**Background**

A medical-transport start-up has promised its first aircraft to three hospital groups, which will carry blood, dressings and laboratory samples between sites. It needs a cargo octocopter: an electric drone with eight propellers and a removable, lidded cargo container. Nurses and drivers will load it, not pilots. We expect to build 20 a year.

**Goals**

- Carry 12 kg of cargo.
- Weigh no more than 8.5 kg ready to fly, with batteries and the empty container.
- Stay in the air for 15 minutes with full cargo.
- Take a carrier box of 120 x 165 x 145 mm, upright, through the container's opening.
- Let one person remove the container without tools, and not drop it halfway.
- Show the remote pilot the view from straight ahead to straight down.

**Constraints**

- Stand on a landing pad 1.7 m square without overhang.
- Run on 44.4 V lithium packs, which the hospitals' chargers serve. Packs are changed by hand.
- Land under control after one drive or one battery fails.
- Carry twice the full lift of its drives as a proof load.
- Survive a level, fully laden touchdown at 1 m/s.
- Keep the blades off a wall in a laden drift at 0.3 m/s. Whatever does so must be quick to replace.
- Fly in rain.
- Cost at most EUR 15,000 each in parts and labour, with all tooling spread over the first year's aircraft.

The maker is a small drone builder with benches for assembly, bonding and electronics. Job shops within reach offer casting, machining, composite lay-up, plastics moulding, printing in plastic and metal, sheet and tube work, welding, finishing and circuit boards.

# The design

**What twelve kilograms asks of the rotors**

I estimate the aircraft at 10.1 kg with its container and cables, so it takes off at 22.1 kg and weighs 217 N. Eight propellers of 508 mm should each give about 55 N at 5,800 rpm. Less 15% for rotors that work in each other's wash, that is 8 x 55 x 0.85 = 374 N, or 1.7 times the weight.

In a hover each rotor gives 217 / 8 / 0.85 = 32 N. At an estimated 1.4 N m for 55 N, that takes 0.8 N m. The outrunners are rated at 1.0 N m and peak at 1.5, so they drive the propellers directly, without a reducer. Full thrust comes within a tenth of that peak, so its torque must be measured on a test stand. Each rotor runs in two 6 x 15 x 5 mm ball bearings.

**Eight propellers on a 1.7 m pad**

A flat, round ring of eight such propellers, set tip to tip, is already 1.73 m square without guards. Smaller propellers would need more power. I stack them in four coaxial pairs on four arms instead and accept the 15% loss. With guards, the aircraft is about 1,500 mm wide and 1,545 mm long.

Each battery feeds one motor of every pair, two turning each way. Losing a battery therefore leaves one working rotor on every arm.

**Shells without moulds**

Moulded carbon would make the lightest shells. But moulds for hull, arms, legs and guards would have to be paid for by 20 aircraft, and I assumed, uncosted, that the price aim rules that out. The shells are printed in PA12, mostly 0.8 to 1.25 mm thick, and stock carbon tube goes in where nylon is too soft.

The arm shows why. Its nylon neck is 30 x 46 mm with a 0.85 mm wall. Alone, it would bend about 20 mm under a pair's 94 N at 360 mm from its root. So an octagonal carbon tube, 25 x 38 x 1 mm, runs from the frame into the fork that holds the motors. At the 200 N proof load its root carries 200 x 0.36 = 72 N m, or about 75 MPa.

**Getting the arm loads into the frame**

Each tube slides into a socket milled from 6061 aluminium. Two rings 61 mm apart hold it, and two M4 bolts draw it against one side. The socket stands between two 7075 decks, 1.52 mm thick and laser-cut. The proof moment becomes a pull in one deck and a push in the other: 72 N m / 47.5 mm = 1.5 kN. Turned pillars hold the decks 46 mm apart. Controllers and power boards bolt to the decks, and most of the avionics to a tray above them, so the hull's skin carries little but itself.

**Guards that ward off a brush**

At their closest, the rails pass 25 mm outside the blade tips. Nylon rails would be far softer, so these are flat-oval carbon tube, 22 x 12 x 0.5 mm over most of their length, bonded on printed corners. Two bent aluminium tubes and a carbon spar tie each guard to its arm. Two M3 bolts hold it, and once the upper propeller is off it lifts away as one spare.

I estimate that 155 N on the bow corners closes the gap. The guard has then taken ½ x 155 N x 25 mm = 1.9 J, which stops a laden drift of 0.4 m/s.

**A container that cannot drop halfway**

A container that unlatches straight down must be caught by someone kneeling beside the aircraft. I hang it on two flat 7075 rails, so that it draws out to the rear. A spring plunger holds it at home. After 120 mm a second plunger meets the left rail's head and stops it. The side hand-holds are then clear of the legs, and the rails still reach 77 mm past the load's centre, so it rests level. Pulling the second plunger frees it.

The lid opens only once the container is off, because the belly lies 3 mm above it. The opening is 136 x 188 mm with 166 mm of height below the lid's liner. Five T-ribs carry the floor.

**Landing on two legs**

The legs stand 310 mm apart, either side of the container. Each splits into a toe and a heel, with feet 517 mm apart. These hollow PA12 arms are the springs, so there is no damper to buy or service. A laden touchdown at 1.2 m/s brings ½ x 22.1 x 1.2² = 16 J, and I estimate a peak of 6 g. Four M4 bolts hold each leg, in two rows 37 mm apart, under braced bearers.

**Batteries: two targets that exclude each other**

A laden hover draws 40 A from each pack, or 3.55 kW in all. An aircraft of 8.5 kg would still draw about 3.2 kW, so fifteen minutes, using 80% of the charge, would need 1.0 kWh. The chosen packs hold 444 Wh in 2.84 kg, so that would weigh 6.4 kg and leave 2.1 kg for the rest of the aircraft. For now I keep two 5 Ah packs, which meet neither target, and ask you below which counts more.

They slide in from the stern above the container, onto fixed plugs, behind a hatch with two thumb screws. The container can stay in place.

**Wires, heat and rain**

Two bundles of motor wires and a light lead run inside each arm, through a foam grommet that is meant to keep rain out of the pod. A 60 mm fan in the stern draws air through belly slots past the speed controllers. I estimate that their 110 W warms it by 17 K. The packs lie in a chamber of their own, and the top cover closes on a foam gasket.

The camera tilts through 90 degrees behind a clear pane. Some 20 g at 10 mm needs 0.002 N m, and its servo is rated at 0.06. A guarded switch on the stern and a separate radio channel can each stop all eight drives.

**Building and servicing it**

Controllers and boards go on the decks first, then camera, sockets and battery chamber. The decks close, and the wired arms plug in and are bolted. The lower hull and legs follow, then the upper hull, rails and guards. Propellers and container come last. Guards, propellers and packs come off without opening the hull. A leg does not, because its two outer bolts go in from inside. Eight screws open the top cover.

**Check against the brief**

- Cargo of 12 kg: met for lift, 374 N against 217 N, but missed for room. The room is about 6.6 litres, so blood fills it at roughly 7 kg; only denser cargo reaches 12. Blood would need 12 / 1.06 = 11.3 litres, so a deeper tub and longer legs.
- Mass of 8.5 kg: missed, at an estimated 10.1 kg. The other changes in this list add to that, and moulded carbon can't make up for it: 0.4 mm of it weighs about 0.6 kg/m² against 0.8 for the nylon, so 1.6 kg would take 1.6 / 0.2 = 8 m² of shell, more than twice what there is. Only a smaller cargo, with lighter drives, packs and legs, gets there.
- Fifteen minutes laden: missed, at 10 Ah x 0.8 / 80 A = 6 minutes. Fifteen would take about 12 kg of such packs: at 22.1 - 2.8 + 12 = 31.3 kg a hover draws about 6 kW, so 6 x 0.25 / 0.8 = 1.9 kWh. Each motor would then need 1.15 N m to hover, above its rated 1.0, so the drives must grow too. Which counts most to you: the fifteen minutes, the 8.5 kg or the 12 kg of cargo?
- Carrier box: met, as 120 x 165 mm passes the 136 x 188 mm opening and 145 mm stands under 166.
- Removal without tools, with a stop: met, by two plungers pulled by hand. At 120 mm the second one's pin stands 2.7 mm behind the rail's head.
- View from ahead to straight down: met over 90 degrees, though straight ahead the guards' noses stand about 10 degrees to each side, and straight down the posts, the toes and the container's front show at the picture's edges.
- Pad of 1.7 m: met, at 1,500 x 1,545 mm.
- Packs of 44.4 V, changed by hand: met, with 12S packs behind two thumb screws.
- One failure: missed at full cargo. With one battery gone, four rotors give 4 x 55 = 220 N against 217 N, which leaves nothing for control. With 7 kg aboard the weight is 168 N; that landing is to be tested. Full cargo takes stronger motors, controllers and packs, so that four rotors keep a reserve for control; that adds mass and proof load. With only one drive gone, the opposite arm has to match the weakened one: 2 x 55 + 2 x 94 = 298 N still lift the 217 N, but control is to be tested.
- Twice full lift: to be tested. The proof load is 200 N per arm against 94 N of thrust, and the decks are the most stressed, at an estimated 320 MPa.
- Touchdown at 1 m/s: to be tested. I expect the first wall to buckle at 1.7 m/s when level, but at only about 3 g with a sideways drift of 0.3 m/s. A drifting touchdown at 1 m/s, at 6 / 1.2 = 5 g, could thus tip it over: the legs need thicker walls, to be worked out.
- Drift of 0.3 m/s: to be tested, with 0.4 expected. At 1 m/s the laden aircraft brings 11 J and the guard reaches the blades. Nor may anyone lift the aircraft by its guards. People will, so each must be made to carry half the laden weight, 109 N, with a safety margin.
- Quick guard replacement: met, by two bolts, after the upper propeller's two screws.
- Rain: to be tested. The motors, belly slots and fan grille are open, and the circuit boards need a waterproof coating, which the model doesn't specify yet.
- Cost: not costed, so EUR 15,000 isn't shown; parts, labour and tooling must be priced before release. Printed shells, stock tube, laser-cut decks and bought drives serve it, as none needs a mould.

The model that follows has none of these changes yet. It can't be released until you have chosen between time, mass and cargo, tub, drives, packs, legs, guards and the boards' coating are put right, and the cost is worked out.

design.py (build123d, millimetres) builds the pieces and their assembly, and ends with product, the parts list, where each made piece names the folder of its shop programs. Its other words: bodies: what moves as one, the first standing still; joins: how the copies of a body hold; joints: a tree, each at 0 in the pose drawn; after: joints that move first; holds_by: the pair that keeps a setting, or hand, or load; stops: copies that meet at the end of a range; cables: drawn only; order: each copy with the way it comes from, and how far; show: about six seconds of the product at work; carries: the load of its use; yearly: how many are made in a year; spec: the ratings, loads, sizes and flows of such a product; drives: what moves each axis; tools: tool points with their payload; balances: it walks, flies, swims or balances. Part 1 of 4:

FILE: design.py
"""Cargo multirotor with four coaxial pairs of propellers. The nose points to -y, the aircraft's left is +x."""
import math
from functools import cache
from itertools import pairwise

from build123d import *


# ---- Layout
ARM_Z = 420  # plane of the arms
FRONT_TRACK, REAR_TRACK, ROTOR_BASE = 804, 876, 800  # between rotor axes
ARM_ANGLE = 45
CORNERS = [(-1, -1), (1, -1), (1, 1), (-1, 1)]  # front right, front left, rear left, rear right
UPPER_BLADES, LOWER_BLADES = [-49, -79, -60, -6], [59, -4, -63, 29]
BOND = 0.15  # glue line
PLAY = 0.3  # round what slides in a printed piece
CLEAR = {2: 2.4, 3: 3.4, 4: 4.5, 5: 5.5}  # clearance holes
INSERT_LENGTH = {3: 5, 4: 8}  # heat-set inserts, in holes of d + 1
NUT_FLATS, NUT_H, NUT_THREAD = 5.5, 4, 2.4  # ISO 10511 M3
WASHER_M4 = (4.3, 9, 0.8)  # ISO 7089
SINK_D = 6.72  # head of ISO 10642 M3
POWDER_HOLE = 4

# ---- Arm: x runs outward, with 0 on the rotor axis
ARM_WALL = 0.85
NECK_W, NECK_H, NECK_BEVEL = 30, 46, 4
SHOULDER, NECK_START, MOUTH, FORK_START = -360, -330, -318, -214
SPAR_W, SPAR_H, SPAR_BEVEL, SPAR_R, SPAR_WALL, SPAR_ENDS = 25, 38, 7, 2.5, 1, (-435, -100)
ARM_RIBS = [(SHOULDER, NECK_START + 6, NECK_START), (-218, -205, FORK_START), (-174, -154, -172), (-112, SPAR_ENDS[1], -107)]  # bonded collar from, to, and its rib
ROOT_SLEEVE, GUARD_SLEEVE = 8, 6  # aluminium spacers across the tube, so that no bolt crushes it
PHASE_D, PHASE_Z, LIGHT_LEAD, GROMMET_T = 5, 11, (7.2, 7.6), 5  # where the wires run in the neck
SEAT_Z = 76  # the motors' mounting faces, above and below the arm's plane
FORK = [(-106, 15, 70), (-106, 11, 74), (-10, 15, 70), (-10, 11, 74)]
WEDGE = [(-150, 12, 8), (-84, 14, 26), (-76, 20, 10), (-30, 19, 12), (-30, 14, 30)]
HEAD = [(41, 20, 76), (15, 39, 76), (-20, 39, 76), (-78, 12, 76), (44, 22, 73), (16, 42, 73), (-21, 42, 73), (-84, 14, 70),
        (44, 22, 50), (16, 41, 52), (-16, 39, 54), (-22, 16, 24), (-52, 14, 28)]
NOTCH = [(-43, 14), (-25, 35), (46, 53), (70, 53)]
WINDOW_WAIST, WINDOW_MOUTH = [(-56, 52), (-96, 55), (-132, 34), (-86, 34)], [(-28, 60), (-102, 66), (-178, 20), (-76, 20)]
WINDOW_FLARE = 40  # from waist to mouth
THROAT, THROAT_D = (-35, 27), 8  # a tie across the fork under each head
GUARD_BOLTS = [-211, -159]
LIGHT_X, LIGHT_W, LIGHT_H, LIGHT_SCREWS = -50, 18, 26, 19  # light board
LENS_FACE, LENS = [(-41.6, 13.5), (-24.4, 33.8), (46, 52.2), (70, 52.2)], [(-44, 15), (-25, 16), (10, 28), (32, 21)]  # from the side and from above

# ---- Motor seat, motor and propeller
SEAT_T, SEAT_SPOKE, SEAT_HUB, SEAT_BORE, SEAT_PCD, SEAT_OPENING, SEAT_WALL = 2.66, 11, 26, 12, 78, 54, 1.2
MOTOR_D, MOTOR_H, MOTOR_BASE_D, MOTOR_BASE_T = 67, 26, 62, 5.5
MOTOR_PCD = 32
STATOR_D, STACK, STACK_Z, TEETH, POLES = 60, 7, 9, 24, 28
SHAFT_D, TUBE_D, TUBE_H, BEARING_D, BEARING_W, BEARING_Z = 6, 19, 19, 15, 5, [1.5, 14]  # two 696 bearings
PROP_D, HUB_L, HUB_W, HUB_H, HUB_PLATE, PIVOTS, BLADE_EYE = 508, 56, 20, 13, 3, 40, 13
PROP_BORE, PROP_SCREWS = 4, 12
BLADE = [(24, 15, 6, 0), (40, 26, 5.5, 18), (62, 48, 5, 23), (90, 51, 4, 19), (130, 42, 3.2, 13), (180, 31, 2.4, 9), (220, 22, 1.8, 7),
         (240, 18, 1.5, 6)]  # radius, chord, thickness, angle
BLADE_LEAD, BLADE_RISE, WINGLET = 8, 6, 18
WASHER_D, WASHER_T = 20, 1.9

# ---- Guard, in the arm's coordinates
RAIL_Z, RAIL_H, STEEP_H, RAIL_T, TUBE_WALL = 124, 22, 16, 12, 0.5
HOOP = [(-77, -337, 0), (18, -330, 111), (258, -171, RAIL_Z), (309, 92, RAIL_Z), (256, 225, RAIL_Z)]  # corners of the upper rail, from tail to nose
RAILS = {"Steep rail": (STEEP_H, 10, 128), "Tail rail": (RAIL_H, 8, 276), "Bow rail": (RAIL_H, 4, 260), "Front rail": (RAIL_H, 4, 106)}  # height, start past its corner, length
SPIGOT_L, SPIGOT_WALL, SPIGOT_TIP, SPIGOT_LEAD = 14, 1.8, 1.1, 0.6  # the wall tapers from root to tip
NOSE_KNEE, NOSE_END, NOSE_BAR, NOSE_T, NOSE_WALL = (52, 467, 50, 13), (45, 475), 11, 8, 0.85
STRUT_ROOT, STRUT_START, STRUT_L = -176, 8, 323  # the guard's spar, from the arm to the tail
STRUT_FOOT, STRUT_FOOT_H, STRUT_FAIRING = 4, 40, 100  # the spar's taper is a printed fairing
# Nylon stays would let the guard into the blades, so they are 1/2 inch aluminium tube with round bends
STAY_D, STAY_WALL, STAY_BEND, STAY_FOOT, STAY_BRIDGE = 12.7, 0.5, 51, 6, 8
STAY_START, STAY_TURN, STAY_Z, STAY_ANGLE, STAY_COVER = -220, -157, 11.5, 25, 1.2  # both lie along the arm, then turn out by that angle
STAY_KINKED, STAY_STRAIGHT = [(56, -32), (196, -52)], [(179, 36)]  # corners: distance from that turn, and height
STAY_SWEEP, STAY_KNEE = (134, 122, -50), (214, 135, 29)
STAY_WEB, STAY_WEB_T = [(0, -4), (14, -16), STAY_KINKED[0], (114, -40), (92, -4), (114, 27), (14, 13), (0, 4)], 1.2
STAY_MEETS, STAY_COLLAR = 0.85, 18  # share of the way along the front run, and the length of the cone on which the tube stops

# ---- Pod: corner points of the left half
SHELL = 0.8
BELLY_Z, UNDER_Z, BELLY_END = 336, 391, 128
TOP_Z, TOP_SLOPE = 510.5, 5.4  # the plane on which the cover lies
TOP_EDGE = [(41, -270), (94, -170), (92, 164)]
RIM_EDGE = [(42, -276, 476), (108, -164, 470), (123, -108, 460), (123, 67, 458), (108, 209, 470)]
POD = [(92, -188, 411), (45, -153, BELLY_Z), (93, -118, BELLY_Z), (103, -100, BELLY_Z), (103, 190, BELLY_Z), (30, 222, 504)]
SPONSON = [(x, y, z) for x, z in ((173, UNDER_Z), (173, 426), (140, 453), (100, 458)) for y in (-110, 130)]  # carries the legs
FRONT_SHOULDER = [(88, -198, 456), (90, -190, 412), (90, -176, UNDER_Z), (120, -110, 458), (60, -90, UNDER_Z), (60, -90, 456), (160, -80, UNDER_Z), (150, -80, 440)]
REAR_SHOULDER = [(104, 203, 466), (100, 199, 420), (95, 188, UNDER_Z), (120, 90, 457), (70, 70, UNDER_Z), (70, 70, 456), (168, 60, UNDER_Z), (150, 60, 440)]
CUFF = [(MOUTH, 17.5, 20), (MOUTH, 12.5, 25.5), (MOUTH, 17.5, -20), (MOUTH, 12.5, -25.5), (-350, 25, UNDER_Z - ARM_Z), (-355, 31, -22), (-360, 31, 22), (-360, 26, 30)]
TROUGH = [(62, 79, 528), (73, 172, 511), (76, 240, 501), (66, 79, 545), (108, 172, 545), (116, 240, 545)]
LAP, STRAP = 4, 8  # joints of the hull's four shells; the printer takes no whole hull
HULL_SCREWS = [(116, -166), (126, 170)]
HULL_HOLE, HANGER_HOLE = 6, 9.5  # round M4 bolts and cargo hangers: room for the scatter of the bonded shells
# A fan in the tail draws air in by slots in the belly's sides and under the front shoulders, and up past the controllers: 110 W warm it by 17 K
VENT_L, VENT_W, VENT_PITCH, VENT = 34, 3.5, 7, (122, -108)
INLET_Z, INLET_Y, INLETS = 364, [-31, 28], 6
FAN_Z, FAN_SIDE, FAN_T, FAN_PITCH, FAN_HOLE, FAN_BORE, FAN_HUB = 462, 60, 15, 50, 4.3, 57, 29
GRILLE_W, GRILLE_PITCH, STERN_WALL = 4.5, 6, 2
TOP_OPENING = [(34, -250), (77, -168), (77, 86)]
COVER_SCREWS = [(70, -203), (87, -112), (87, -21), (87, 70)]
GASKET_T, GASKET_GAP, GASKET_GROOVE, GASKET_W = 3, 1, 1.05, 5  # squeezed 32 %, and about 28 % midway between the screws
COVER_LIP, COVER_BOSS, COVER_CROWN = 2, 16, [(52, -107, 17), (62, 80, 10)]
RADOME_EDGE, RADOME_T, RADOME_LEDGE = [(39, -266), (52, -107), (62, 80), (62, 103)], SHELL, 6
COVER_END = 108  # between the two rear points
RIM_T, RIM_SEAM = 1, -36  # the printer takes no whole rim
RIM_WINDOW = [(-157, 487), (-152, 476), (-104, 466), (66, 464), (196, 475), (170, 516)]
HORN = [(93, 160, 528), (74, 168, 510), (110, 205, 470), (80, 200, 480), (100, 150, 500), (91, 324, 530), (91, 324, 520), (80, 288, 528), (81, 288, 516)]
SPOILER = [(91, 324, 530), (91, 324, 521), (84, 286, 528), (84, 286, 520), (0, 338, 536), (0, 338, 528), (0, 310, 533), (0, 310, 526)]
POST_T, POST_GAP, POST = 1.2, 0.6, [(40, 473), (103, 466), (87, 455), (88, 411), (91, 340), (87, 128), (66, 128), (48, 345), (37, 406)]
# Below the belly a post stands free, and takes 30 N on its end as a closed section; its cells are open below and share a vent above
POST_DEPTH, POST_SKIN, POST_WEB, POST_CELLS, POST_VENT, POST_VENT_Z, POST_ROOT_Z = 5.6, 0.8, 1, 4, 4, 326, 385
# straight down, the container's front shows from 14 degrees aft
CAMERA_WINDOW, WINDOW_T, WINDOW_LAP, WINDOW_Z = (70, 96), 1, 4, 377

# ---- Legs: sections as (place, from, to, width)
# Toes and heels are the springs. A laden touchdown at 1.2 m/s (16 J) is 6 g: the heels give 38 mm and the toes 8, with 30 MPa in their walls
# and 2 MPa in the bonds. The first wall buckles at 8.5 g, or 1.7 m/s
LEG_X, LEG_WALL, LEG_BEVEL = 155, 1.2, 4
LEG_PAD_L, LEG_PAD_W, LEG_LAND = 52, 12, 0.6  # a leg bears on two solid pads of the hull, clear of its skin
HIP = [(UNDER_Z - LEG_LAND, -78, 172, 32), (376, -76, 168, 32), (358, -70, 70, 32)]
THIGH = [(380, -72, 84, 32), (325, -68, 38, 32), (240, -70, 6, 32)]
SHANK = [(300, -68, 20, 32), (200, -76, 2, 32), (70, -98, -20, 32)]
KNEE = [(-100, 42, 98, 32), (0, 42, 98, 32)]
TOE = [(-150, 32, 76, 30), (-268, 3, 20, 24), (-290, 3, 9, 22)]
HEEL = [(60, 30, 68, 30), (226, 3, 16, 26), (250, 3, 9, 24)]
KNEE_WALL, KNEE_RISE = 2, 18
TOE_WALL, HEEL_WALL, CLAW_RIB, CLAW_POST = 1, 1.25, 8, 40  # a rib stiffens the top wall, and stands on the foot for that length
CLAW_ROOT, CLAW_LAP, CLAW_RAMP, CLAW_FILLET = 2, 3, 24, 1  # a spigot's root is twice its claw's wall, runs on into the claw and fades out there
LEG_WEBS, LEG_WEB_T = [[(-55, UNDER_Z), (-55, 330)], [(45, UNDER_Z), (45, 366), (22, 320), (-12, 235)], [(-10, UNDER_Z), (-28, 300), (-50, 120)]], 0.9  # from side to side, so that the walls don't buckle
HIP_SLOTS, HIP_SLOT_W = [(-30, 24), (15, 32), (112, 100)], 18  # place and length
LEG_SPIGOT, LEG_FLANGE_X, LEG_FLANGE_T = 30, 117, 4  # toe and heel are bonded in
FOOT_D, FOOT_H, FEET = 14, 3, [-279, 238]

# ---- Cargo container and its rails
BOX_TOP, COLLAR_Z, BOX_FLOOR, BOX_WALL = 333, 317, 134, 0.8
BOX = [(45, -151, BOX_TOP), (93, -116, BOX_TOP), (103, -100, BOX_TOP), (103, BELLY_END, BOX_TOP), (103, -98, 142), (103, BELLY_END, 142),
       (66, -117, BOX_FLOOR), (90, -104, BOX_FLOOR), (97, -95, BOX_FLOOR), (97, 122, BOX_FLOOR)]
BOX_RIB, BOX_RIB_CAP, BOX_RIB_PITCH = 13, 8, 41
BOX_BAND, BOX_SPIGOT = 1.6, 1.2  # walls of the tub's mouth and of the collar that is bonded into it
LINER_T, LINER_W, LINER_L, LINER_Y = 5, 194, 216, 13
GRIP_L, GRIP_OUT, GRIP_H, GRIP_WALL = 90, 22, 9, 1.2  # a hand-hold on each side, and a pull at the rear
# Two tongues and a turn button hold the lid on a laden container that is upside down
LID_W, LID_L, LID_Y, LID_LEDGE, LID_T, LID_RIB = 144, 196, 4, 4, 1, 8
TONGUE_X, TONGUE_W, TONGUE_T, LID_TILT = 23, 20, 2.5, 3.2
BUTTON_Y, BUTTON_D, BUTTON_FLAT, BUTTON_T, BUTTON_WELL, BUTTON_FLOOR = 111, 28, 8, 3, 8, 2.5
RING_CORD, RING_GAP = 1.5, 1.2  # the button's screw is set in a lock nut to squeeze an O-ring, whose friction keeps the button where it is turned
# One plunger latches the container at home. Drawn out by CARGO_TRAVEL, it is stopped by the steel pin of a second, 2.7 deep behind the left rail's head.
# There it rests level, its load centre 77 short of the rails' tips. It comes off only when that plunger, beside the left hand-hold, is pulled too.
# A brisk pull against the stop (730 N) gives 310 MPa in the pin and 36 in its boss
CARGO_X, CARGO_POSTS, CARGO_TRAVEL, STOP_Y, STOP_BOSS = 88, [-50, 100], 120, 70, 20
BAR_W, BAR_T, BAR_TOP, BAR_ENDS, BAR_HEAD_W = 14, 4.76, 329.5, (-64, 210), 20
BAR_RAMP, BAR_TIP = 20, 0.8  # the tip's flanks and underside push both plungers back, so that the container clicks on and home
SLOT_MOUTH, SLOT_FLARE = -96, 3  # the slots open out ahead of here
HANGER_D, HANGER_NECK = 7.94, 6.5  # 5/16 inch bar
LATCH_Y, LATCH_THREAD, LATCH_PIN, LATCH_TRAVEL, LUG_T = 150, 15, 4, 4, 5  # index plungers M8x1
LATCH_BORE, LATCH_FLATS, LATCH_NUT_H = 8.2, 13, 4  # their holes and ISO 8675 nuts
LATCH_HOLE, LATCH_GAP = LATCH_PIN + 1, 0.9  # both outlast the play and the scatter of the printed slots

# ---- Frame: all of it
# The arms' moments stretch the lower deck and press the upper one: 150 MPa at full thrust, 320 under 200 N on each arm, no buckling under 5 g
DECK_T = 1.52
SOCKET_W, SOCKET_H, SOCKET_T, SOCKET_FIT, SOCKET_SCREWS, SOCKET_LEAD = 35, 46, 8, 0.1, 28, 0.5
SOCKET_WEB, SOCKET_WINDOW, SOCKET_R = 1.2, 33, 4.5  # two side webs join a socket's two rings
SOCKETS = [SHOULDER - SOCKET_T / 2, -425]
ROOT_BOLTS = [SOCKETS[0] - 1.2, SOCKETS[1] + 1.2]  # they draw the spar against one side of its socket
SOCKET_L = SOCKETS[0] - SOCKETS[1] + SOCKET_T
TAP_DEPTH, CORE_DEPTH, PITCH = 12, 14, {3: 0.5, 4: 0.7}  # in pillars and hangers
SOCKET_TAP, SOCKET_CORE = 7.5, 9
EDGE_BREAK = 0.4
LOWER_DECK_TOP, UPPER_DECK_Z = ARM_Z - SOCKET_H / 2, ARM_Z + SOCKET_H / 2
LOWER_DECK_Z, UPPER_DECK_TOP = LOWER_DECK_TOP - DECK_T, UPPER_DECK_Z + DECK_T
PILLAR_D, PILLARS = 6.35, [(38, -123), (33.5, 51), (38, 113)]  # 1/4 inch bar
# Two rows of bolts hold each leg: a laden landing that drifts sideways (37 N m) pulls 400 N on each outer bolt and 580 N on each inner one
BEARER_W, BEARER_FOOT, BEARER_X, OUTER_X, BEARER_Y = 10, 6, 126, 163, [-55, 45]
BEARERS, OUTER_BOLTS = ([(x, y) for y in BEARER_Y] for x in (BEARER_X, OUTER_X))
DECK_R, DECK_SIDE = 4, 133
UPPER_DECK = [(105, -132), (135, -162), (164, -133), (DECK_SIDE, -102), (DECK_SIDE, 66), (200, 133), (171, 162), (131, 122)]
LOWER_DECK = [*UPPER_DECK, (48, 122), (48, 182)]
# cut-outs: a bay lies across the centre line, a window on each side of it
BAY_FRONT = -113
UPPER_BAYS = [[(72, BAY_FRONT), (72, -104), (100, -76), (100, -60)], [(43, -43), (43, 43)], [(116, 60), (116, 92), (104, 104)]]
LOWER_BAYS = [[(74, BAY_FRONT), (74, -60)], [(61, -43), (61, 43)], [(76, 60), (76, 104)], [(40, 122), (40, 158)]]
UPPER_WINDOW, LOWER_WINDOW = [(61, -42), (117, -42), (117, 43), (61, 43)], [(79, -42), (117, -42), (117, 37), (79, 37)]
SOCKET_CUT = [(-415, -13), (-373, -13), (-373, 13), (-415, 13)]  # over each socket, in the arm's coordinates
TRIM_L, TRIM_LEG, TRIM_T = 100, 3.5, 1  # on the decks' edges, where the battery leads pass
TRAY_T, TRAY_W, TRAY_ENDS, TRAY_SPACER, TRAY_POSTS = 1.5, 124, (-129, 122), 30, [(50, -123), (50, 114)]
TRAY_Z = UPPER_DECK_TOP + TRAY_SPACER
TRAY_TOP = TRAY_Z + TRAY_T
TRAY_WINDOWS = [(0, 68, 72, 60), (0, -76, 60, 36), (0, -10, 20, 20), (50, 68, 10, 56), (-50, 68, 10, 56), (0, 22, 72, 16), (0, -41, 90, 10),
                (0, -115, 76, 14), (0, 110, 72, 12), (52, -76, 10, 56), (-52, -76, 10, 56)]  # x, y, width, length

# ---- Batteries: all of it
PACK_W, PACK_L, PACK_H, PACK_X, PACK_FRONT = 76, 215, 44, 39, -94
CHAMBER_W, CHAMBER_Z, CHAMBER_WALL, LINING_T = 157, 338.5, 0.8, 3
CHAMBER_WINDOW, CHAMBER_PITCH = 56, 66  # in floor and roof, where the lining covers them
CHAMBER_H = PACK_H + 2 * (LINING_T + CHAMBER_WALL)
CHAMBER_END = BELLY_END - SHELL
PACK_Z = CHAMBER_Z + CHAMBER_H / 2
CHAMBER_SCREWS, DIVIDER_SCREW, HATCH_SCREWS = [(85, -80), (85, 112)], (0, 113), 86
BULKHEAD_T, HATCH_T, HATCH_RIB, HATCH_PAD = 9, 1.2, 9, 8
PLUG_SEAT_W, PLUG_SEAT_H, PLUG_RIB_T, PLUG_RIB_END = 40, 14, 1.6, 3  # a socket's seat on the front wall, and the rib at each of its ends
HATCH_BOSS, THUMB_L, THUMB_THREAD = 14, 20, 6  # each screw passes an insert in its boss and is then captive by its waist
BATTERY_LEAD_D, BATTERY_LEAD_Y = 5, -108
PLUG_W, PLUG_H, PLUG_BACK, PLUG_REACH, PLUG_SCREWS, PLUG_POLES = 21, 10, 3, 8, 32, 11  # XT90 panel connector
CONTACT_D, CONTACT_CUP, CONTACT_REACH = 4.5, 9, 16

# ---- Electrics: all of it
BOARD_T, BOARD_HOLE, STANDOFF, CLINCH_HOLE = 1.6, 3.2, 6, 4.2
ESC_W, ESC_L, ESC_H, ESC_Y, ESC_SCREWS, ESC_PLUG = 26, 52, 10, 30, 40, 6
ESC_X = [70, 52]  # on the lower and the upper deck: staggered, so that a key reaches all their screws from above
POWER_W, POWER_L, POWER_HOLES = 56, 112, (23, 51)
BATTERY_PADS, ESC_PADS, ESC_SIGNAL, POWER_LINK = (10, -49), [(23, 5), (23, 13)], (24, 24), (0, 51)
BATTERY_WIRE_HOLE, ESC_WIRE_HOLE = 4.4, 2.9
SYSTEM_SPACER = 10
SYSTEM_W, SYSTEM_L, SYSTEM_Y, SYSTEM_HOLES = 96, 80, 68, (43, 35)
SYSTEM_PLUGS = {"bus": (43, 0), "light": (43, 21), "flight": (0, -35), "servo": (31, -35), "cut": (19, -35), "computer": (-19, -35), "video": (-31, -35),
                "arming": (-29, 35), "sensor": (10, 35), "fan": (29, 35)}
LIGHT_PADS = 2  # from the light board's centre
DAMPER_D, DAMPER_H, DAMPER_PITCH = 9, 5, 32
# x, y, width, length, height, and the spacing of the two or four M3 under each unit
COMPUTER, SATELLITE, FLIGHT = (0, -76, 85, 56, 17, (76, 47)), (0, -226, 38, 38, 13, (28, 0)), (0, -10, 44, 44, 20, None)
SHELF_Z, SHELF_W, SHELF_T, SATELLITE_SEAT = 467, 14, 1.5, 7  # the compass lies in the nose, on stainless screws: the battery leads give 2 uT there in a laden hover
TRANSMITTER, RECEIVER = (-45, -14, 26, 38, 11, (0, 30)), (45, -14, 24, 40, 9, (0, 30))
THERMAL, PYROMETER = (21, 14, 13), (17, 5, 9)  # side, height and lens
SENSOR_Y, PYROMETER_X = 170, 32
SENSORS = [(0, THERMAL), (PYROMETER_X, PYROMETER), (-PYROMETER_X, PYROMETER)]
ARMING, ARMING_PIVOT, ARMING_THROW, ARMING_TAGS = (-45, 24), 6.9, 25, [(x, y) for y in (-2.4, 2.4) for x in (-4.7, 0)]  # M6 toggle switch, beside the fan
ARMING_GAP, ARMING_CHEEK = 15, [(-16, -0.5), (-10, 20), (10, 20), (16, -0.5)]  # two cheeks stand higher than its lever
TILT_Y, TILT_Z, TILT_RANGE = -178, 395, 90  # the lens swings 1.8 clear of the pane
CAMERA_SIDE, CAMERA_LENS, CAMERA_SCREWS = 20, 15, 14
CRADLE_T, CRADLE_CHEEK, BRACKET_T, BRACKET_SCREWS = 2, 7, 3, (12, -123)
SERVO_L, SERVO_W, SERVO_AXIS, SERVO_UP, SERVO_DOWN, SERVO_COLLAR, SERVO_EARS, SERVO_HOLES = 22.8, 12.2, 6.1, 6.8, 15.9, 4, 32.3, 27.8  # 13 g micro servo
SPLINE_D, SPLINE_H, SPLINE_TAP = 4.8, 3, 4.5
HORN_D, HORN_W, HORN_L, HORN_T = 7, 4, 7, 1  # its single horn, cut short
HORN_SEAT, PIN_D, PIN_L, PIN_DEPTH = 12.3, 3, 8, 4.5

# ---- Places
HUBS = [(sx * (FRONT_TRACK if sy < 0 else REAR_TRACK) / 2, sy * ROTOR_BASE / 2) for sx, sy in CORNERS]
ARMS = [Pos(x, y, ARM_Z) * Rot(0, 0, sy * (90 - sx * (90 - ARM_ANGLE))) for (x, y), (sx, sy) in zip(HUBS, CORNERS)]
FLIP = Rot(180, 0, 0)
GUARDS = [arm * FLIP if sx * sy < 0 else arm for arm, (sx, sy) in zip(ARMS, CORNERS)]
SEATS = [arm * side * Pos(0, 0, SEAT_Z) for side in (Rot(), FLIP) for arm in ARMS]  # four upper, four lower
TOP = Pos(0, 0, TOP_Z) * Rot(TOP_SLOPE, 0, 0)
CHIN_ANGLE = math.degrees(math.atan2(POD[1][1] - RIM_EDGE[0][1], RIM_EDGE[0][2] - BELLY_Z))
CHIN = Pos(0, POD[1][1] - (WINDOW_Z - BELLY_Z) * math.tan(math.radians(CHIN_ANGLE)), WINDOW_Z) * Rot(90 + CHIN_ANGLE, 0, 0)  # z points out
STERN_ANGLE = math.degrees(math.atan2(POD[5][1] - POD[4][1], POD[5][2] - BELLY_Z))
FAN = Pos(0, POD[4][1] + (FAN_Z - BELLY_Z) * math.tan(math.radians(STERN_ANGLE)), FAN_Z) * Rot(-90 - STERN_ANGLE, 0, 0)  # on the stern; z points out and y down
SWITCH = FAN * Pos(*ARMING, -STERN_WALL) * Rot(0, 0, -90)  # its lever goes up to arm
TILT = Pos(0, TILT_Y, TILT_Z)
SPLINE_TOP = SERVO_UP + SERVO_COLLAR + SPLINE_H
SERVO_X = CAMERA_SIDE / 2 + CRADLE_CHEEK + PLAY + SERVO_COLLAR + SERVO_UP
SERVO = Location(Plane((SERVO_X, 0, 0), x_dir=(0, -1, 0), z_dir=(-1, 0, 0)))
# How long pieces are turned to take the least room in the printer
LAID_HULL, LAID_COVER = Rot(0, 45, 0), Rot(45, 0, 0)
LAID_ARM, LAID_NOSE = Rot(0, 0, 33), Rot(0, 0, 50)
LOW, HIGH = (Align.CENTER, Align.CENTER, Align.MIN), (Align.CENTER, Align.CENTER, Align.MAX)


# ---- Shapes that several pieces share
def both(points):
    """The points and their mirror images across the centre plane."""
    return [(side * p[0], *p[1:]) for p in points for side in (1, -1)]


def ring(half):
    """A closed outline from its left half."""
    return [*half, *[(-x, y) for x, y in reversed(half)]]


def spread(points, heights=(1, -1)):
    """Points of an arm on both of its sides, above and below its plane."""
    return [(x, side * y, up * z) for x, y, z in points for side in (1, -1) for up in heights]


def at(place, *point):
    return tuple((place * Pos(*point)).position)


def facing(point, way):
    """A place whose z points that way."""
    return Location(Plane(point, z_dir=way))


def bevelled(width, low, high, bevel):
    """Corners of a section with four bevels."""
    bevel = min(bevel, (high - low) / 3)
    half = [(width / 2 - bevel, low), (width / 2, low + bevel), (width / 2, high - bevel), (width / 2 - bevel, high)]
    return ring(half)


def faceted(points, wall=0):
    """The convex body through the points; with a wall, each facet lies that much further in."""
    with BuildPart() as hull:
        ConvexPolyhedron(points)
    body = hull.part.solid()
    if not wall:
        return body
    box = body.bounding_box()
    room = Solid.make_box(*(box.size + Vector(60, 60, 60)), Plane(box.min - Vector(30, 30, 30)))
    for face in body.faces():
        out = face.normal_at()
        room = room.split(Plane(face.center() - out * wall, z_dir=out), keep=Keep.BOTTOM)
    return room


def prism(plane, outline, low, high):
    """An outline on a plane, drawn out from low to high along its normal."""
    wire = Wire.make_polygon([plane.from_local_coords((u, v, low)) for u, v in outline])
    return Solid.extrude(Face(wire), plane.z_dir * (high - low))


def block(x=(-600, 600), y=(-600, 600), z=(-600, 600)):
    return Solid.make_box(x[1] - x[0], y[1] - y[0], z[1] - z[0], Plane((x[0], y[0], z[0])))


def rod(start, way, d, length):
    return Solid.make_cylinder(d / 2, length, Plane(start, z_dir=way))


def slice_of(body, z, low, high):
    """The body's section at z, drawn out upright from low to high."""
    face = max((body & block(z=(z, z + 1))).faces().group_by(Axis.Z)[0], key=lambda f: f.area)
    return Solid.extrude(face.moved(Pos(0, 0, low - z)), (0, 0, high - low))


def course(start, end):
    """A plane square to the run between two points, with its x level."""
    way = (Vector(end) - Vector(start)).normalized()
    return Plane(Vector(start), x_dir=Vector(0, 0, 1).cross(way), z_dir=way)


def oval(plane, height, wall=0, thickness=RAIL_T):
    """The upright flat-oval section of the guard's rails; with a wall, that much further in."""
    with BuildSketch(plane) as section:
        SlotOverall(height - 2 * wall, thickness - 2 * wall, rotation=90)
    return section.sketch.face()


def ruled(sections):
    return Solid.make_loft([section.outer_wire() for section in sections], ruled=True)


def rail(nodes, wall=0):
    """A flat-oval bar through corners (x, y, z, height, thickness), mitred upright at each; with a wall, its hollow."""
    ways = [Vector(b[0] - a[0], b[1] - a[1]).normalized() for a, b in zip(nodes, nodes[1:])]
    mitres = [(before + after).normalized() for before, after in zip(ways[:1] + ways, ways + ways[-1:])]
    return ruled([oval(course(node[:3], Vector(node[:3]) + mitre), node[3], wall, node[4] / mitre.dot(way)) for node, mitre, way in zip(nodes, mitres, ways + ways[-1:])])


def between(a, b, share):
    return tuple(p + (q - p) * share for p, q in zip(a, b))


def laid(part, turn):
    """The piece as it lies in the printer."""
    with BuildPart() as nested:
        add(part.solid().transform_shape(Matrix(turn.wrapped.Transformation())))
    return nested.part


def mirrored(part, plane):
    with BuildPart() as twin:
        add(part)
        mirror(about=plane, mode=Mode.REPLACE)
    return twin.part


def tapped_hole(size, depth=TAP_DEPTH, core=CORE_DEPTH):
    """A blind thread and the tap drill's hole under it."""
    return rod((0, 0, 0), (0, 0, -1), size, depth) + rod((0, 0, 0), (0, 0, -1), size - PITCH[size], core)


def insert_hole(start, way, size=3):
    """Seat of a heat-set insert, with room for the screw's tip."""
    return rod(start, way, size + 1, INSERT_LENGTH[size] + 2)


# ---- Arm, light and motor seat
def neck(start, end, wall=0):
    """A length of the neck; with a wall, each side lies that much further in."""
    bevel = NECK_BEVEL - wall * (2 - math.sqrt(2))
    return prism(Plane.YZ, bevelled(NECK_W - 2 * wall, wall - NECK_H / 2, NECK_H / 2 - wall, bevel), start, end)


def notch(grow=0):
    return faceted(spread([(x, 70, z) for x, z in NOTCH]), -grow)


def fork(wall=0):
    """The fork with its two motor heads, its windows and its notch."""
    with BuildPart() as body:
        add(faceted([(FORK_START, y, z) for y, z in bevelled(NECK_W, -NECK_H / 2, NECK_H / 2, NECK_BEVEL)] + spread(FORK), wall))
        add([faceted(spread(WEDGE), wall), *[faceted(spread(HEAD, [up]), wall) for up in (1, -1)]])
        for side, up in CORNERS:
            waist = [(x, -side, up * z) for x, z in WINDOW_WAIST]
            add(faceted(waist + [(x, side * WINDOW_FLARE, up * z) for x, z in WINDOW_MOUTH], -wall), mode=Mode.SUBTRACT)
        add(notch(wall), mode=Mode.SUBTRACT)
    return body.part


def seat_outline(grow=0):
    with BuildSketch() as outline:
        Circle(SEAT_HUB / 2 + grow)
        for angle in (45, 135):
            SlotCenterToCenter(SEAT_PCD, SEAT_SPOKE + 2 * grow, rotation=angle)
        fillet([v for v in outline.vertices() if Vector(v).length < SEAT_HUB], 3)
    return outline.sketch


SEAT_SCREWS = [at(Rot(0, 0, 45 + 90 * k), SEAT_PCD / 2, 0, 0)[:2] for k in range(4)]
MOTOR_SCREWS = [at(Rot(0, 0, 45 + 90 * k), MOTOR_PCD / 2, 0, 0)[:2] for k in range(4)]


def spar_section(grow=0):
    with BuildSketch() as section:
        Polygon(*bevelled(SPAR_W + 2 * grow, -SPAR_H / 2 - grow, SPAR_H / 2 + grow, SPAR_BEVEL + grow * (2 - math.sqrt(2))), align=None)
        fillet(section.vertices(), SPAR_R + grow)
    return section.sketch


def spar_length(start, end, grow=0):
    return Solid.extrude(Plane.YZ.offset(start) * spar_section(grow).face(), (end - start, 0, 0))


def across_arm(x, d):
    return rod((x, -NECK_W, 0), (0, 1, 0), d, 2 * NECK_W)


def make_arm_spar():
    with BuildPart() as spar:
        add(spar_length(*SPAR_ENDS))
        add(spar_length(*SPAR_ENDS, -SPAR_WALL), mode=Mode.SUBTRACT)
        add([across_arm(x, d + 0.1) for places, d in ((ROOT_BOLTS, ROOT_SLEEVE), (GUARD_BOLTS, GUARD_SLEEVE)) for x in places], mode=Mode.SUBTRACT)
    return spar.part


def make_root_grommet():
    """Grips the wires, and keeps the rain that enters by a motor out of the pod."""
    with BuildPart() as grommet:
        with BuildSketch():
            add(spar_section(-SPAR_WALL))
            with GridLocations(0, 2 * PHASE_Z, 1, 2):
                Circle(PHASE_D / 2, mode=Mode.SUBTRACT)
            with Locations(*both([LIGHT_LEAD])):
                Circle(1.8, mode=Mode.SUBTRACT)
        extrude(amount=GROMMET_T)
    return grommet.part


def make_arm():
    outside = fork()
    skin = outside + neck(NECK_START, FORK_START + 20)
    with BuildPart() as arm:
        add(skin)
        # hollow from end to end: the way for the wires
        add([fork(ARM_WALL), neck(NECK_START, FORK_START + 30, ARM_WALL)], mode=Mode.SUBTRACT)
        # collars and ribs that hand the load to the spar; the first collar stops on the socket
        for start, end, x in ARM_RIBS:
            add([spar_length(start, end, BOND + ARM_WALL), skin & block((x, x + 1.2), z=(-48, 48) if x < WINDOW_WAIST[2][0] else (-33, 33))])
            add(skin & block((start, end), (-NECK_W / 2 + 0.5, NECK_W / 2 - 0.5), (SPAR_BEVEL - SPAR_H / 2, SPAR_H / 2 - SPAR_BEVEL)))
        add(spar_length(SHOULDER, SPAR_ENDS[1], BOND), mode=Mode.SUBTRACT)
        chamfer(arm.faces().sort_by(Axis.X)[0].inner_wires()[0].edges(), 0.3)
        add([across_arm(x, GUARD_SLEEVE + 2 * BOND) for x in GUARD_BOLTS], mode=Mode.SUBTRACT)
        # tie, pillars and recess of each motor seat
        for up in (1, -1):
            add(Pos(0, 0, up * THROAT[1]) * across_arm(THROAT[0], THROAT_D) & outside)
            face = Plane.XY.offset(up * SEAT_Z)
            with BuildSketch(face):
                Circle(SEAT_PCD / 2 + SEAT_SPOKE / 2 + SEAT_WALL)
                add(seat_outline(SEAT_WALL), mode=Mode.INTERSECT)
            add(extrude(amount=-up * (SEAT_T + SEAT_WALL), mode=Mode.PRIVATE) & outside)
            add([(rod((x, y, up * SEAT_Z), (0, 0, -up), 8, 12) + rod((x, y, up * SEAT_Z), (0, 0, -up), 5, 40)) & outside for x, y in SEAT_SCREWS])
            with BuildSketch(face):
                add(seat_outline(BOND))
            extrude(amount=-up * SEAT_T, mode=Mode.SUBTRACT)
            add(rod((0, 0, up * SEAT_Z), (0, 0, -up), SEAT_OPENING, 8), mode=Mode.SUBTRACT)
            add([insert_hole((x, y, up * (SEAT_Z - SEAT_T)), (0, 0, -up)) for x, y in SEAT_SCREWS], mode=Mode.SUBTRACT)
        # pocket of the light board
        add(block((LIGHT_X, NOTCH[0][0] + 1), (-LIGHT_W / 2 - 1, LIGHT_W / 2 + 1), (-LIGHT_H / 2 - 0.5, LIGHT_H / 2 + 0.5)), mode=Mode.SUBTRACT)
        for z in (LIGHT_SCREWS / 2, -LIGHT_SCREWS / 2):
            add(block((LIGHT_X - 7, LIGHT_X), z=(z - 2.5, z + 2.5)) & outside)
            add(rod((LIGHT_X, 0, z), (-1, 0, 0), 1.7, 7), mode=Mode.SUBTRACT)
    return laid(arm.part, LAID_ARM)


def make_lens():
    with BuildPart() as lens:
        add(notch())
        add(faceted(spread([(x, 70, z) for x, z in LENS_FACE])), mode=Mode.SUBTRACT)
        add(prism(Plane.XY, LENS + [(x, -y) for x, y in reversed(LENS)], -SEAT_Z, SEAT_Z), mode=Mode.INTERSECT)
    return lens.part


def make_light_board():
    with BuildPart() as board:
        with BuildSketch():
            RectangleRounded(LIGHT_W, LIGHT_H, 1)
            with GridLocations(0, LIGHT_SCREWS, 1, 2):
                Circle(CLEAR[2] / 2, mode=Mode.SUBTRACT)
        extrude(amount=BOARD_T)
    return board.part


def make_motor_seat():
    with BuildPart() as seat:
        with BuildSketch():
            add(seat_outline())
            Circle(SEAT_BORE / 2, mode=Mode.SUBTRACT)
        extrude(amount=-SEAT_T)
        with Locations(*MOTOR_SCREWS):
            Hole(CLEAR[4] / 2)
        with Locations(*SEAT_SCREWS):
            CounterSinkHole(CLEAR[3] / 2, SINK_D / 2, counter_sink_angle=90)
    return seat.part


def make_clamp_washer():
    with BuildPart() as washer:
        Cylinder(WASHER_D / 2, WASHER_T, align=LOW)
        Hole(PROP_BORE / 2)
        with GridLocations(PROP_SCREWS, 0, 2, 1):
            Hole(CLEAR[3] / 2)
    return washer.part


# ---- Guard
# Each tube of the upper hoop starts on one plane and ends on another; z runs toward the nose
RAIL_STARTS = [course(a, b).offset(start) for a, b, (_, start, _) in zip(HOOP, HOOP[1:], RAILS.values())]
RAIL_ENDS = [plane.offset(length) for plane, (_, _, length) in zip(RAIL_STARTS, RAILS.values())]
RAIL_HEIGHTS = [height for height, _, _ in RAILS.values()]
STRUT = course((STRUT_ROOT, -NECK_W / 2, 0), HOOP[0])
STRUT_END = STRUT.offset(STRUT_START + STRUT_L)
SPIGOT_INSET = TUBE_WALL + BOND
BORE_INSET, TIP_INSET = SPIGOT_INSET + SPIGOT_WALL, SPIGOT_INSET + SPIGOT_TIP
STAY_TOP = Vector(*between(HOOP[3], HOOP[4], STAY_MEETS)[:2], RAIL_Z - 5)
STAY_WAY = (STAY_TOP - Vector(STAY_KNEE)).normalized()  # of the upper stay's last run
STAY_Y = NECK_W / 2 + BOND + STAY_D / 2
STAY_PLANE = Plane(Pos(STAY_TURN, STAY_Y, 0) * Rot(0, 0, STAY_ANGLE) * Location(Plane.XZ))


def make_oval_tube(height, length):
    with BuildPart() as tube:
        with BuildSketch():
            SlotOverall(height, RAIL_T, rotation=90)
            SlotOverall(height - 2 * TUBE_WALL, RAIL_T - 2 * TUBE_WALL, rotation=90, mode=Mode.SUBTRACT)
        extrude(amount=length)
    return tube.part


def spigot(plane, height, way):
    """Enters a tube that ends on the plane and lies that way (1 or -1) from it."""
    steps = ((0, 0), (SPIGOT_L - SPIGOT_LEAD, 0), (SPIGOT_L, SPIGOT_LEAD / 2))
    return ruled([oval(plane.offset(way * along), height, SPIGOT_INSET + lead) for along, lead in steps])


def spigot_bore(plane, height, way):
    return ruled([oval(plane.offset(way * along), height, inset) for along, inset in ((2, BORE_INSET), (SPIGOT_L, TIP_INSET))])


def guard_corner(k):
    """Joins the two tubes that meet at that corner of the upper hoop, which is its origin."""
    before, after, (first, second) = RAIL_ENDS[k - 1], RAIL_STARTS[k], RAIL_HEIGHTS[k - 1:k + 1]
    mitre = course(HOOP[k], Vector(HOOP[k]) + before.z_dir + after.z_dir)
    height, thickness = (first + second) / 2 / mitre.y_dir.dot(after.y_dir), RAIL_T / mitre.x_dir.dot(after.x_dir)
    sections = lambda wall: [oval(before, first, wall), oval(mitre, height, wall, thickness), oval(after, second, wall)]
    bore = [oval(before.offset(-SPIGOT_L), first, TIP_INSET), *sections(BORE_INSET), oval(after.offset(SPIGOT_L), second, TIP_INSET)]
    with BuildPart() as corner:
        with Locations(-Vector(HOOP[k])):
            add([ruled(sections(0)), spigot(before, first, -1), spigot(after, second, 1)])
            add(ruled(bore), mode=Mode.SUBTRACT)
    return corner.part


def make_tail_corner():
    return guard_corner(1)


def make_mirrored_tail_corner():
    return mirrored(make_tail_corner(), Plane.XY)


def make_bow_corner():
    return guard_corner(2)


def make_mirrored_bow_corner():
    return mirrored(make_bow_corner(), Plane.XY)


def make_front_corner():
    return guard_corner(3)


def make_tail_node():
    """Joins both steep rails to the guard's spar."""
    ends = [(RAIL_STARTS[0], STEEP_H, 1), (STRUT_END, RAIL_H, -1)]
    rims = [plane.from_local_coords(point) for plane, height, _ in ends for point in bevelled(RAIL_T, -height / 2, height / 2, 3)]
    with BuildPart() as node:
        add(faceted([(p.X, p.Y, up * p.Z) for p in rims for up in (1, -1)] + [HOOP[0]]))
        add([spigot(*end) for end in ends])
        add([spigot_bore(*end) for end in ends], mode=Mode.SUBTRACT)
        split(bisect_by=Plane.XY)
        mirror(about=Plane.XY)
    return node.part


def make_guard_nose():
    start = RAIL_ENDS[-1]
    run = [(*start.origin, RAIL_H, RAIL_T), (*HOOP[-1], RAIL_H, RAIL_T), (*NOSE_KNEE, NOSE_T)]
    bar = course((*NOSE_KNEE[:2], 0), (*NOSE_END, 0))
    bar_top, bar_middle = NOSE_KNEE[2] - 8, Pos(*NOSE_END) * Rot(0, 0, math.degrees(math.atan2(bar.z_dir.Y, bar.z_dir.X)))
    stay, bore = course(STAY_TOP, STAY_TOP - STAY_WAY), STAY_D - 2 * STAY_WALL - 2 * BOND
    with BuildPart() as nose:
        add([rail(run + [(*at(bar_middle, NOSE_BAR / 2, 0, 0)[:2], bar_top, 10, NOSE_T)]), spigot(start, RAIL_H, -1)])
        # the cone and the spigot for the stay
        with BuildSketch(Plane(stay.origin, x_dir=stay.x_dir, z_dir=-stay.y_dir)):
            tip, lead = STAY_COLLAR + SPIGOT_L + 4, SPIGOT_LEAD
            Polygon((0, 0), (RAIL_T / 2 - 0.5, 0), (STAY_D / 2, STAY_COLLAR - 8), (STAY_D / 2, STAY_COLLAR), (bore / 2, STAY_COLLAR), (bore / 2, tip - lead), (bore / 2 - lead, tip),
                    (bore / 2 - 2, tip), (bore / 2 - 2, STAY_COLLAR + 4), (0, STAY_COLLAR + 4), align=None)
        revolve(axis=Axis(stay.origin, stay.z_dir))
        # thick-walled round the stay and the corner, thin from there on
        add(rail([(*start.offset(-SPIGOT_L).origin, RAIL_H, RAIL_T), run[1], between(*run[1:], 0.04)], BORE_INSET), mode=Mode.SUBTRACT)
        add(rail(run, NOSE_WALL) & block(y=(HOOP[-1][1] + 7, NOSE_KNEE[1] - 4)), mode=Mode.SUBTRACT)
        add(rod(between(*run[1:], 0.96)[:3], bar.x_dir, POWDER_HOLE, RAIL_T), mode=Mode.SUBTRACT)  # lets the powder out
        mirror(about=Plane.XY)
        add(prism(Plane(bar_middle), bevelled(NOSE_BAR - 1, -NOSE_T / 2 + 0.4, NOSE_T / 2 - 0.4, 2), -bar_top - 2, bar_top + 2))
    return laid(nose.part, LAID_NOSE)


def make_spar_foot():
    """Lies on the arm's side and holds both nuts; the guard's spar is bonded into its fairing."""
    face, skin, nut = -NECK_W / 2, BOND + ARM_WALL, NUT_FLATS / 2 + BOND
    first, last = GUARD_BOLTS[0] - 6, GUARD_BOLTS[1] + 6
    plate = [(first, 5), (STRUT_ROOT - RAIL_T / 2, STRUT_FOOT_H / 2 + 1.5), (STRUT_ROOT + RAIL_T / 2 + 1, STRUT_FOOT_H / 2 + 1.5), (last, 6)]
    taper = lambda along, wall: oval(STRUT.offset(along), STRUT_FOOT_H + (RAIL_H - STRUT_FOOT_H) * along / STRUT_FAIRING, wall - skin)
    with BuildPart() as foot:
        add(ruled([taper(-2, 0), taper(STRUT_FAIRING, 0)]) & block(y=(-600, face)))
        add(prism(Plane.XZ.offset(-face), plate + [(x, -z) for x, z in reversed(plate)], 0, STRUT_FOOT))
        # two ribs stiffen the plate and keep the nuts from turning
        rib = [(first, face - 1), (first, face - STRUT_FOOT - NUT_H), (STRUT_ROOT + 4, face - 16), (last, face - STRUT_FOOT - NUT_H), (last, face - 1)]
        add([prism(Plane.XY, rib, *sorted((up * nut, up * (nut + 1.6)))) for up in (1, -1)])
        add(ruled([oval(STRUT.offset(along), RAIL_H, -BOND) for along in (STRUT_START, STRUT_FAIRING + 1)]), mode=Mode.SUBTRACT)
        add(ruled([taper(STRUT_START + 10, skin), taper(STRUT_FAIRING - 14, skin)]), mode=Mode.SUBTRACT)
        add([across_arm(x, CLEAR[3]) & block(y=(face - STRUT_FOOT, face)) for x in GUARD_BOLTS], mode=Mode.SUBTRACT)
    return foot.part


def stay_corners(kinked, hand):
    """From the arm to the nose; hand is 1 for a left stay and -1 for a right one."""
    up = -1 if kinked else 1
    out = [STAY_PLANE.from_local_coords(corner) for corner in (STAY_KINKED if kinked else STAY_STRAIGHT)] + [Vector(STAY_SWEEP)] * kinked
    ends = [Vector(p.X, p.Y, up * p.Z) for p in (Vector(STAY_KNEE), STAY_TOP - STAY_WAY * STAY_COLLAR)]
    corners = [Vector(x, STAY_Y, up * STAY_Z) for x in (STAY_START, STAY_TURN)] + out + ends
    return [Vector(p.X, p.Y, hand * p.Z) for p in corners]


def stay_tube(corners, outside=STAY_D, bore=STAY_D - 2 * STAY_WALL):
    with BuildPart() as tube:
        with BuildLine() as path:
            FilletPolyline(*corners, radius=STAY_BEND)
        with BuildSketch(Plane(corners[0], z_dir=(1, 0, 0))):
            Circle(outside / 2)
            if bore:
                Circle(bore / 2, mode=Mode.SUBTRACT)
        sweep(path=path.line)
    return tube.part


def make_left_kinked_stay():
    return stay_tube(stay_corners(True, 1))


def make_left_straight_stay():
    return stay_tube(stay_corners(False, 1))


def make_right_kinked_stay():
    return stay_tube(stay_corners(True, -1))


def make_right_straight_stay():
    return stay_tube(stay_corners(False, -1))

def make_left_stay_saddle():
    """Bolted to the arm's side; two stays are bonded into its grooves and along its web."""
    face, groove, end = NECK_W / 2, STAY_D / 2 + BOND, STAY_TURN - 16
    between_stays = (groove + 0.5 - STAY_Z, STAY_Z - groove - 0.5)
    room = [stay_tube(stay_corners(kinked, 1)[:4], STAY_D + 1.2, 0) for kinked in (True, False)]
    web = prism(STAY_PLANE, STAY_WEB, -STAY_WEB_T / 2, STAY_WEB_T / 2) - room
    spine = faceted([STAY_PLANE.from_local_coords((along, z * up, y * side)) for along, z, y in ((0, 3, 4), (STAY_WEB[4][0] - 12, 1, 1)) for side, up in CORNERS])
    covers = lambda r: [block(x, (face, STAY_Y), (z - r, z + r)) + rod((x[0], STAY_Y, z), (1, 0, 0), 2 * r, x[1] - x[0])
                        for z in (STAY_Z, -STAY_Z) for x in [(STAY_START - (r - groove), end)]]
    with BuildPart() as saddle:
        add([block((STAY_START, GUARD_BOLTS[1] + 8), (face, face + STAY_FOOT), between_stays), web, spine])
        # a bridge across both stays takes their pull to the outer bolt
        crest = STAY_Y + groove + 2 * STAY_COVER
        add(prism(Plane.XY, [(end - 2 * STAY_BRIDGE, face), (GUARD_BOLTS[1] + 8, face), (GUARD_BOLTS[1] + 8, STAY_Y + 5), (GUARD_BOLTS[1], crest), (end - STAY_BRIDGE, crest),
                             (end - 2 * STAY_BRIDGE, face + STAY_FOOT)], *between_stays))
        add(block((end - STAY_BRIDGE, end), (STAY_Y, crest), (-STAY_Z, STAY_Z)))
        add([cover & block(y=(face, 600)) for cover in covers(groove + STAY_COVER)])
        add(covers(groove), mode=Mode.SUBTRACT)
        with Locations(*[facing((x, face + STAY_FOOT + 10, 0), (0, 1, 0)) for x in GUARD_BOLTS]):
            CounterBoreHole(CLEAR[3] / 2, 3.1, 10, STAY_FOOT + 10)
    return saddle.part


def make_right_stay_saddle():
    return mirrored(make_left_stay_saddle(), Plane.XY)


# ---- Pod
POD_POINTS = both(POD + RIM_EDGE + [at(TOP, x, y, 0) for x, y in TOP_EDGE])
COVER = TOP * Pos(0, 0, GASKET_GAP)
LEG_PADS = [(LEG_FLANGE_X + LEG_PAD_L / 2, y) for y in BEARER_Y]
SIDE = Plane.YZ  # outlines as seen from the side: y, z
FRONT = Plane.XZ  # outlines as seen from the front: x, z


@cache
def pod(wall=0):
    return faceted(POD_POINTS, wall)


@cache
def trough(grow=0):
    return faceted(both(TROUGH), -grow)


@cache
def hull(wall=0):
    """The pod with its sponsons and four shoulders; with a wall, the room inside."""
    with BuildPart() as body:
        add(pod(wall))
        add([block(y=(BELLY_END - wall, 600), z=(0, UNDER_Z + wall)), trough(wall)], mode=Mode.SUBTRACT)
        add(faceted(both(SPONSON), wall))
        for arm, points in ((ARMS[1], FRONT_SHOULDER), (ARMS[2], REAR_SHOULDER)):
            shoulder = faceted(points + [at(arm, *p) for p in spread(CUFF, [1])], wall)
            add([shoulder, shoulder.mirror(Plane.YZ)])
    return body.part.solid()


def mouths():
    return [arm * neck(MOUTH - 12, MOUTH + 5, -PLAY) for arm in ARMS]


@cache
def lower_hull():
    inside = hull(SHELL)
    with BuildPart() as shell:
        add(hull() & block(z=(0, ARM_Z)))
        add(inside, mode=Mode.SUBTRACT)
        # the lap that locates the upper shell
        keyways = [arm * block((SOCKETS[0] - 6, SOCKETS[0] + 6), (-45, 45), (-3, LAP + 1)) for arm in ARMS]  # a ball-ended key reaches the root bolts
        core = [slice_of(hull(2 * SHELL + PLAY), ARM_Z + 0.1, ARM_Z - 3, ARM_Z + LAP), *keyways]
        add((hull(SHELL / 2) & block(z=(ARM_Z - 2, ARM_Z))) - core)
        add((slice_of(hull(SHELL + PLAY), ARM_Z, ARM_Z - 1, ARM_Z + LAP) & hull(SHELL + BOND)) - core)
        # screw wells and leg pads
        add([rod((x, y, UNDER_Z + 0.5), (0, 0, 1), 9, ARM_Z - UNDER_Z - 0.5) for x, y in both(HULL_SCREWS)])
        add([rod((x, y, UNDER_Z), (0, 0, 1), 6.6, ARM_Z - UNDER_Z - 3) for x, y in both(HULL_SCREWS)], mode=Mode.SUBTRACT)
        with BuildSketch(Plane.XY.offset(LOWER_DECK_Z)), Locations(*both(LEG_PADS)):
            SlotOverall(LEG_PAD_L, LEG_PAD_W)
        extrude(amount=UNDER_Z + SHELL / 2 - LOWER_DECK_Z)
        add([rod((x, y, UNDER_Z), (0, 0, 1), CLEAR[3], 40) for x, y in both(HULL_SCREWS)], mode=Mode.SUBTRACT)
        add([rod((x, y, UNDER_Z), (0, 0, 1), HULL_HOLE, 10) for x, y in both(BEARERS + OUTER_BOLTS)], mode=Mode.SUBTRACT)
        # openings: arms, cargo hangers, batteries, sensors, camera and cooling air
        add(mouths(), mode=Mode.SUBTRACT)
        add([rod((x, y, BELLY_Z), (0, 0, 1), HANGER_HOLE, 3) for x, y in both([(CARGO_X, y) for y in CARGO_POSTS])], mode=Mode.SUBTRACT)
        add(block((-CHAMBER_W / 2, CHAMBER_W / 2), (CHAMBER_END, BELLY_END + 1), (CHAMBER_Z + 1, CHAMBER_Z + CHAMBER_H - 1)), mode=Mode.SUBTRACT)
        add([rod((x, CHAMBER_END, PACK_Z), (0, 1, 0), HULL_HOLE, 3) for x in (HATCH_SCREWS, -HATCH_SCREWS)], mode=Mode.SUBTRACT)
        add([rod((x, SENSOR_Y, UNDER_Z), (0, 0, 1), lens + 2, 3) for x, (_, _, lens) in SENSORS], mode=Mode.SUBTRACT)
        with BuildSketch(Plane(CHIN)):
            RectangleRounded(*CAMERA_WINDOW, 6)
        extrude(amount=2, both=True, mode=Mode.SUBTRACT)
        with BuildSketch(Plane.XY.offset(UNDER_Z)):
            with Locations(*both([VENT])), GridLocations(VENT_PITCH, 0, 3, 1):
                SlotOverall(VENT_L - 8, VENT_W, rotation=90)
        extrude(amount=2, mode=Mode.SUBTRACT)
        with BuildSketch(SIDE):
            with Locations(*[(y, INLET_Z) for y in INLET_Y]), GridLocations(VENT_PITCH, 0, INLETS, 1):
                SlotOverall(VENT_L, VENT_W, rotation=90)
        extrude(amount=LEG_FLANGE_X, both=True, mode=Mode.SUBTRACT)
    return shell.part


@cache
def upper_hull():
    with BuildPart() as shell:
        add(hull() & block(z=(ARM_Z, 600)))
        add([hull(SHELL), *mouths(), prism(Plane(TOP), ring(TOP_OPENING), -4, 4)], mode=Mode.SUBTRACT)
        # bosses for the hull's and the cover's screws
        add([rod((x, y, ARM_Z), (0, 0, 1), 8, 60) & hull(SHELL / 2) for x, y in both(HULL_SCREWS)])
        add([insert_hole((x, y, ARM_Z), (0, 0, 1)) for x, y in both(HULL_SCREWS)], mode=Mode.SUBTRACT)
        add([TOP * rod((x, y, GASKET_GAP), (0, 0, -1), 8, 9) for x, y in both(COVER_SCREWS)])
        add([TOP * insert_hole((x, y, GASKET_GAP), (0, 0, -1)) for x, y in both(COVER_SCREWS)], mode=Mode.SUBTRACT)
        # the satellite receiver's shelf, with a rib along each edge
        front, rear = SATELLITE[1] - SHELF_W / 2, SATELLITE[1] + SHELF_W / 2
        add((block(y=(front, rear), z=(SHELF_Z - 6, SHELF_Z)) - block(y=(front + 1, rear - 1), z=(0, SHELF_Z - SHELF_T))) & pod(SHELL / 2))
        add([rod((x, y, SHELF_Z), (0, 0, -1), 8, 8) for x, y in unit_holes(SATELLITE)])
        add([insert_hole((x, y, SHELF_Z), (0, 0, -1)) for x, y in unit_holes(SATELLITE)], mode=Mode.SUBTRACT)
        # the fan's seat and grille
        with BuildSketch(Plane(FAN).offset(-SHELL / 2)):
            RectangleRounded(FAN_SIDE, FAN_SIDE, 4)
            with Locations(ARMING):
                RectangleRounded(ARMING_GAP + 4, ARMING_GAP + 4, 2)
        extrude(amount=SHELL / 2 - STERN_WALL)
        with BuildSketch(Plane(FAN)):
            with GridLocations(FAN_BORE / 2 + 1, GRILLE_PITCH, 2, 9):
                Rectangle(FAN_BORE / 2 - 1, GRILLE_W)
            Circle(FAN_BORE / 2, mode=Mode.INTERSECT)
            with GridLocations(FAN_PITCH, FAN_PITCH, 2, 2):
                Circle(CLEAR[5] / 2)
        extrude(amount=-STERN_WALL, mode=Mode.SUBTRACT)
        # the arming switch's hole, and the cheeks that guard its lever
        cheek = [(along, z + STERN_WALL) for along, z in ARMING_CHEEK]
        add([SWITCH * prism(FRONT, cheek, *sorted((side * ARMING_GAP / 2, side * (ARMING_GAP / 2 + 1.6)))) for side in (1, -1)])
        add(SWITCH * rod((0, 0, 0), (0, 0, 1), 6.4, STERN_WALL), mode=Mode.SUBTRACT)
    return shell.part


def hull_half(shell, rear, heights):
    """The front or rear half of a shell; the rear one has a strap that is bonded into the front one."""
    with BuildPart() as half:
        add(shell & block(y=(0, 600) if rear else (-600, 0)))
        if rear:
            core = hull(2 * SHELL + PLAY)
            add((hull(SHELL / 2) & block(y=(0, 3), z=heights)) - core)
            add((hull(SHELL + BOND) & block(y=(-STRAP, 1), z=heights)) - core)
    return laid(half.part, LAID_HULL) if rear else half.part


def make_lower_front_hull():
    return hull_half(lower_hull(), False, None)


def make_lower_rear_hull():
    return hull_half(lower_hull(), True, (0, ARM_Z - 3))


def make_upper_front_hull():
    return hull_half(upper_hull(), False, None)


def make_upper_rear_hull():
    return hull_half(upper_hull(), True, (ARM_Z + LAP + 1, TOP_Z - 6))


@cache
def rim():
    """The frame round the pod's crown, with its side openings and the spoiler."""
    skirt = [(y, z + 0.5) for _, y, z in RIM_EDGE]
    above = prism(SIDE, [(-300, skirt[0][1]), *skirt, (260, skirt[-1][1]), (260, 600), (-300, 600)], -200, 200)
    wings = lambda wall: [faceted([(side * x, y, z) for x, y, z in points], wall) for points in (HORN, SPOILER) for side in (1, -1)]
    with BuildPart() as frame:
        add(pod(-RIM_T) & above)
        add([pod(), TOP * block(z=(0, 100)), block((-84, 84), (150, 300))], mode=Mode.SUBTRACT)
        add(wings(0))
        add(prism(SIDE, RIM_WINDOW, -200, 200), mode=Mode.SUBTRACT)
        corners = [block(x, (280, 400)) for x in ((-100, -78), (78, 100))]  # solid where the spoiler meets its horns
        add([room - pod(-RIM_T) - corners for room in wings(SHELL)], mode=Mode.SUBTRACT)
        add([hull(), TOP * block(y=(-300, TOP_EDGE[-1][1] + 1), z=(0, 100))], mode=Mode.SUBTRACT)
        add([rod((x, y, z), (0, 0, -1), POWDER_HOLE, 30) for x, y, z in both([(90, 240, 500), (12, 322, 530)])], mode=Mode.SUBTRACT)  # let the powder out
    return frame.part


def make_front_rim():
    with BuildPart() as half:
        add(rim() & block(y=(-600, RIM_SEAM)))
    return half.part


def make_rear_rim():
    with BuildPart() as half:
        add(rim() & block(y=(RIM_SEAM, 600)))
    return half.part


@cache
def crown(wall=0):
    """The cover's outer body, in its own plane."""
    edge = [(x + RIM_T / 2, y - RIM_T * (y < -200), z) for x, y in TOP_EDGE for z in (-20, COVER_LIP)]
    return faceted(both(edge + COVER_CROWN), wall) - COVER.inverse() * trough(wall)


def radome_outline(inset):
    return ring([(x - inset, y + inset * (k == 0) - inset * (k == 3)) for k, (x, y) in enumerate(RADOME_EDGE)])
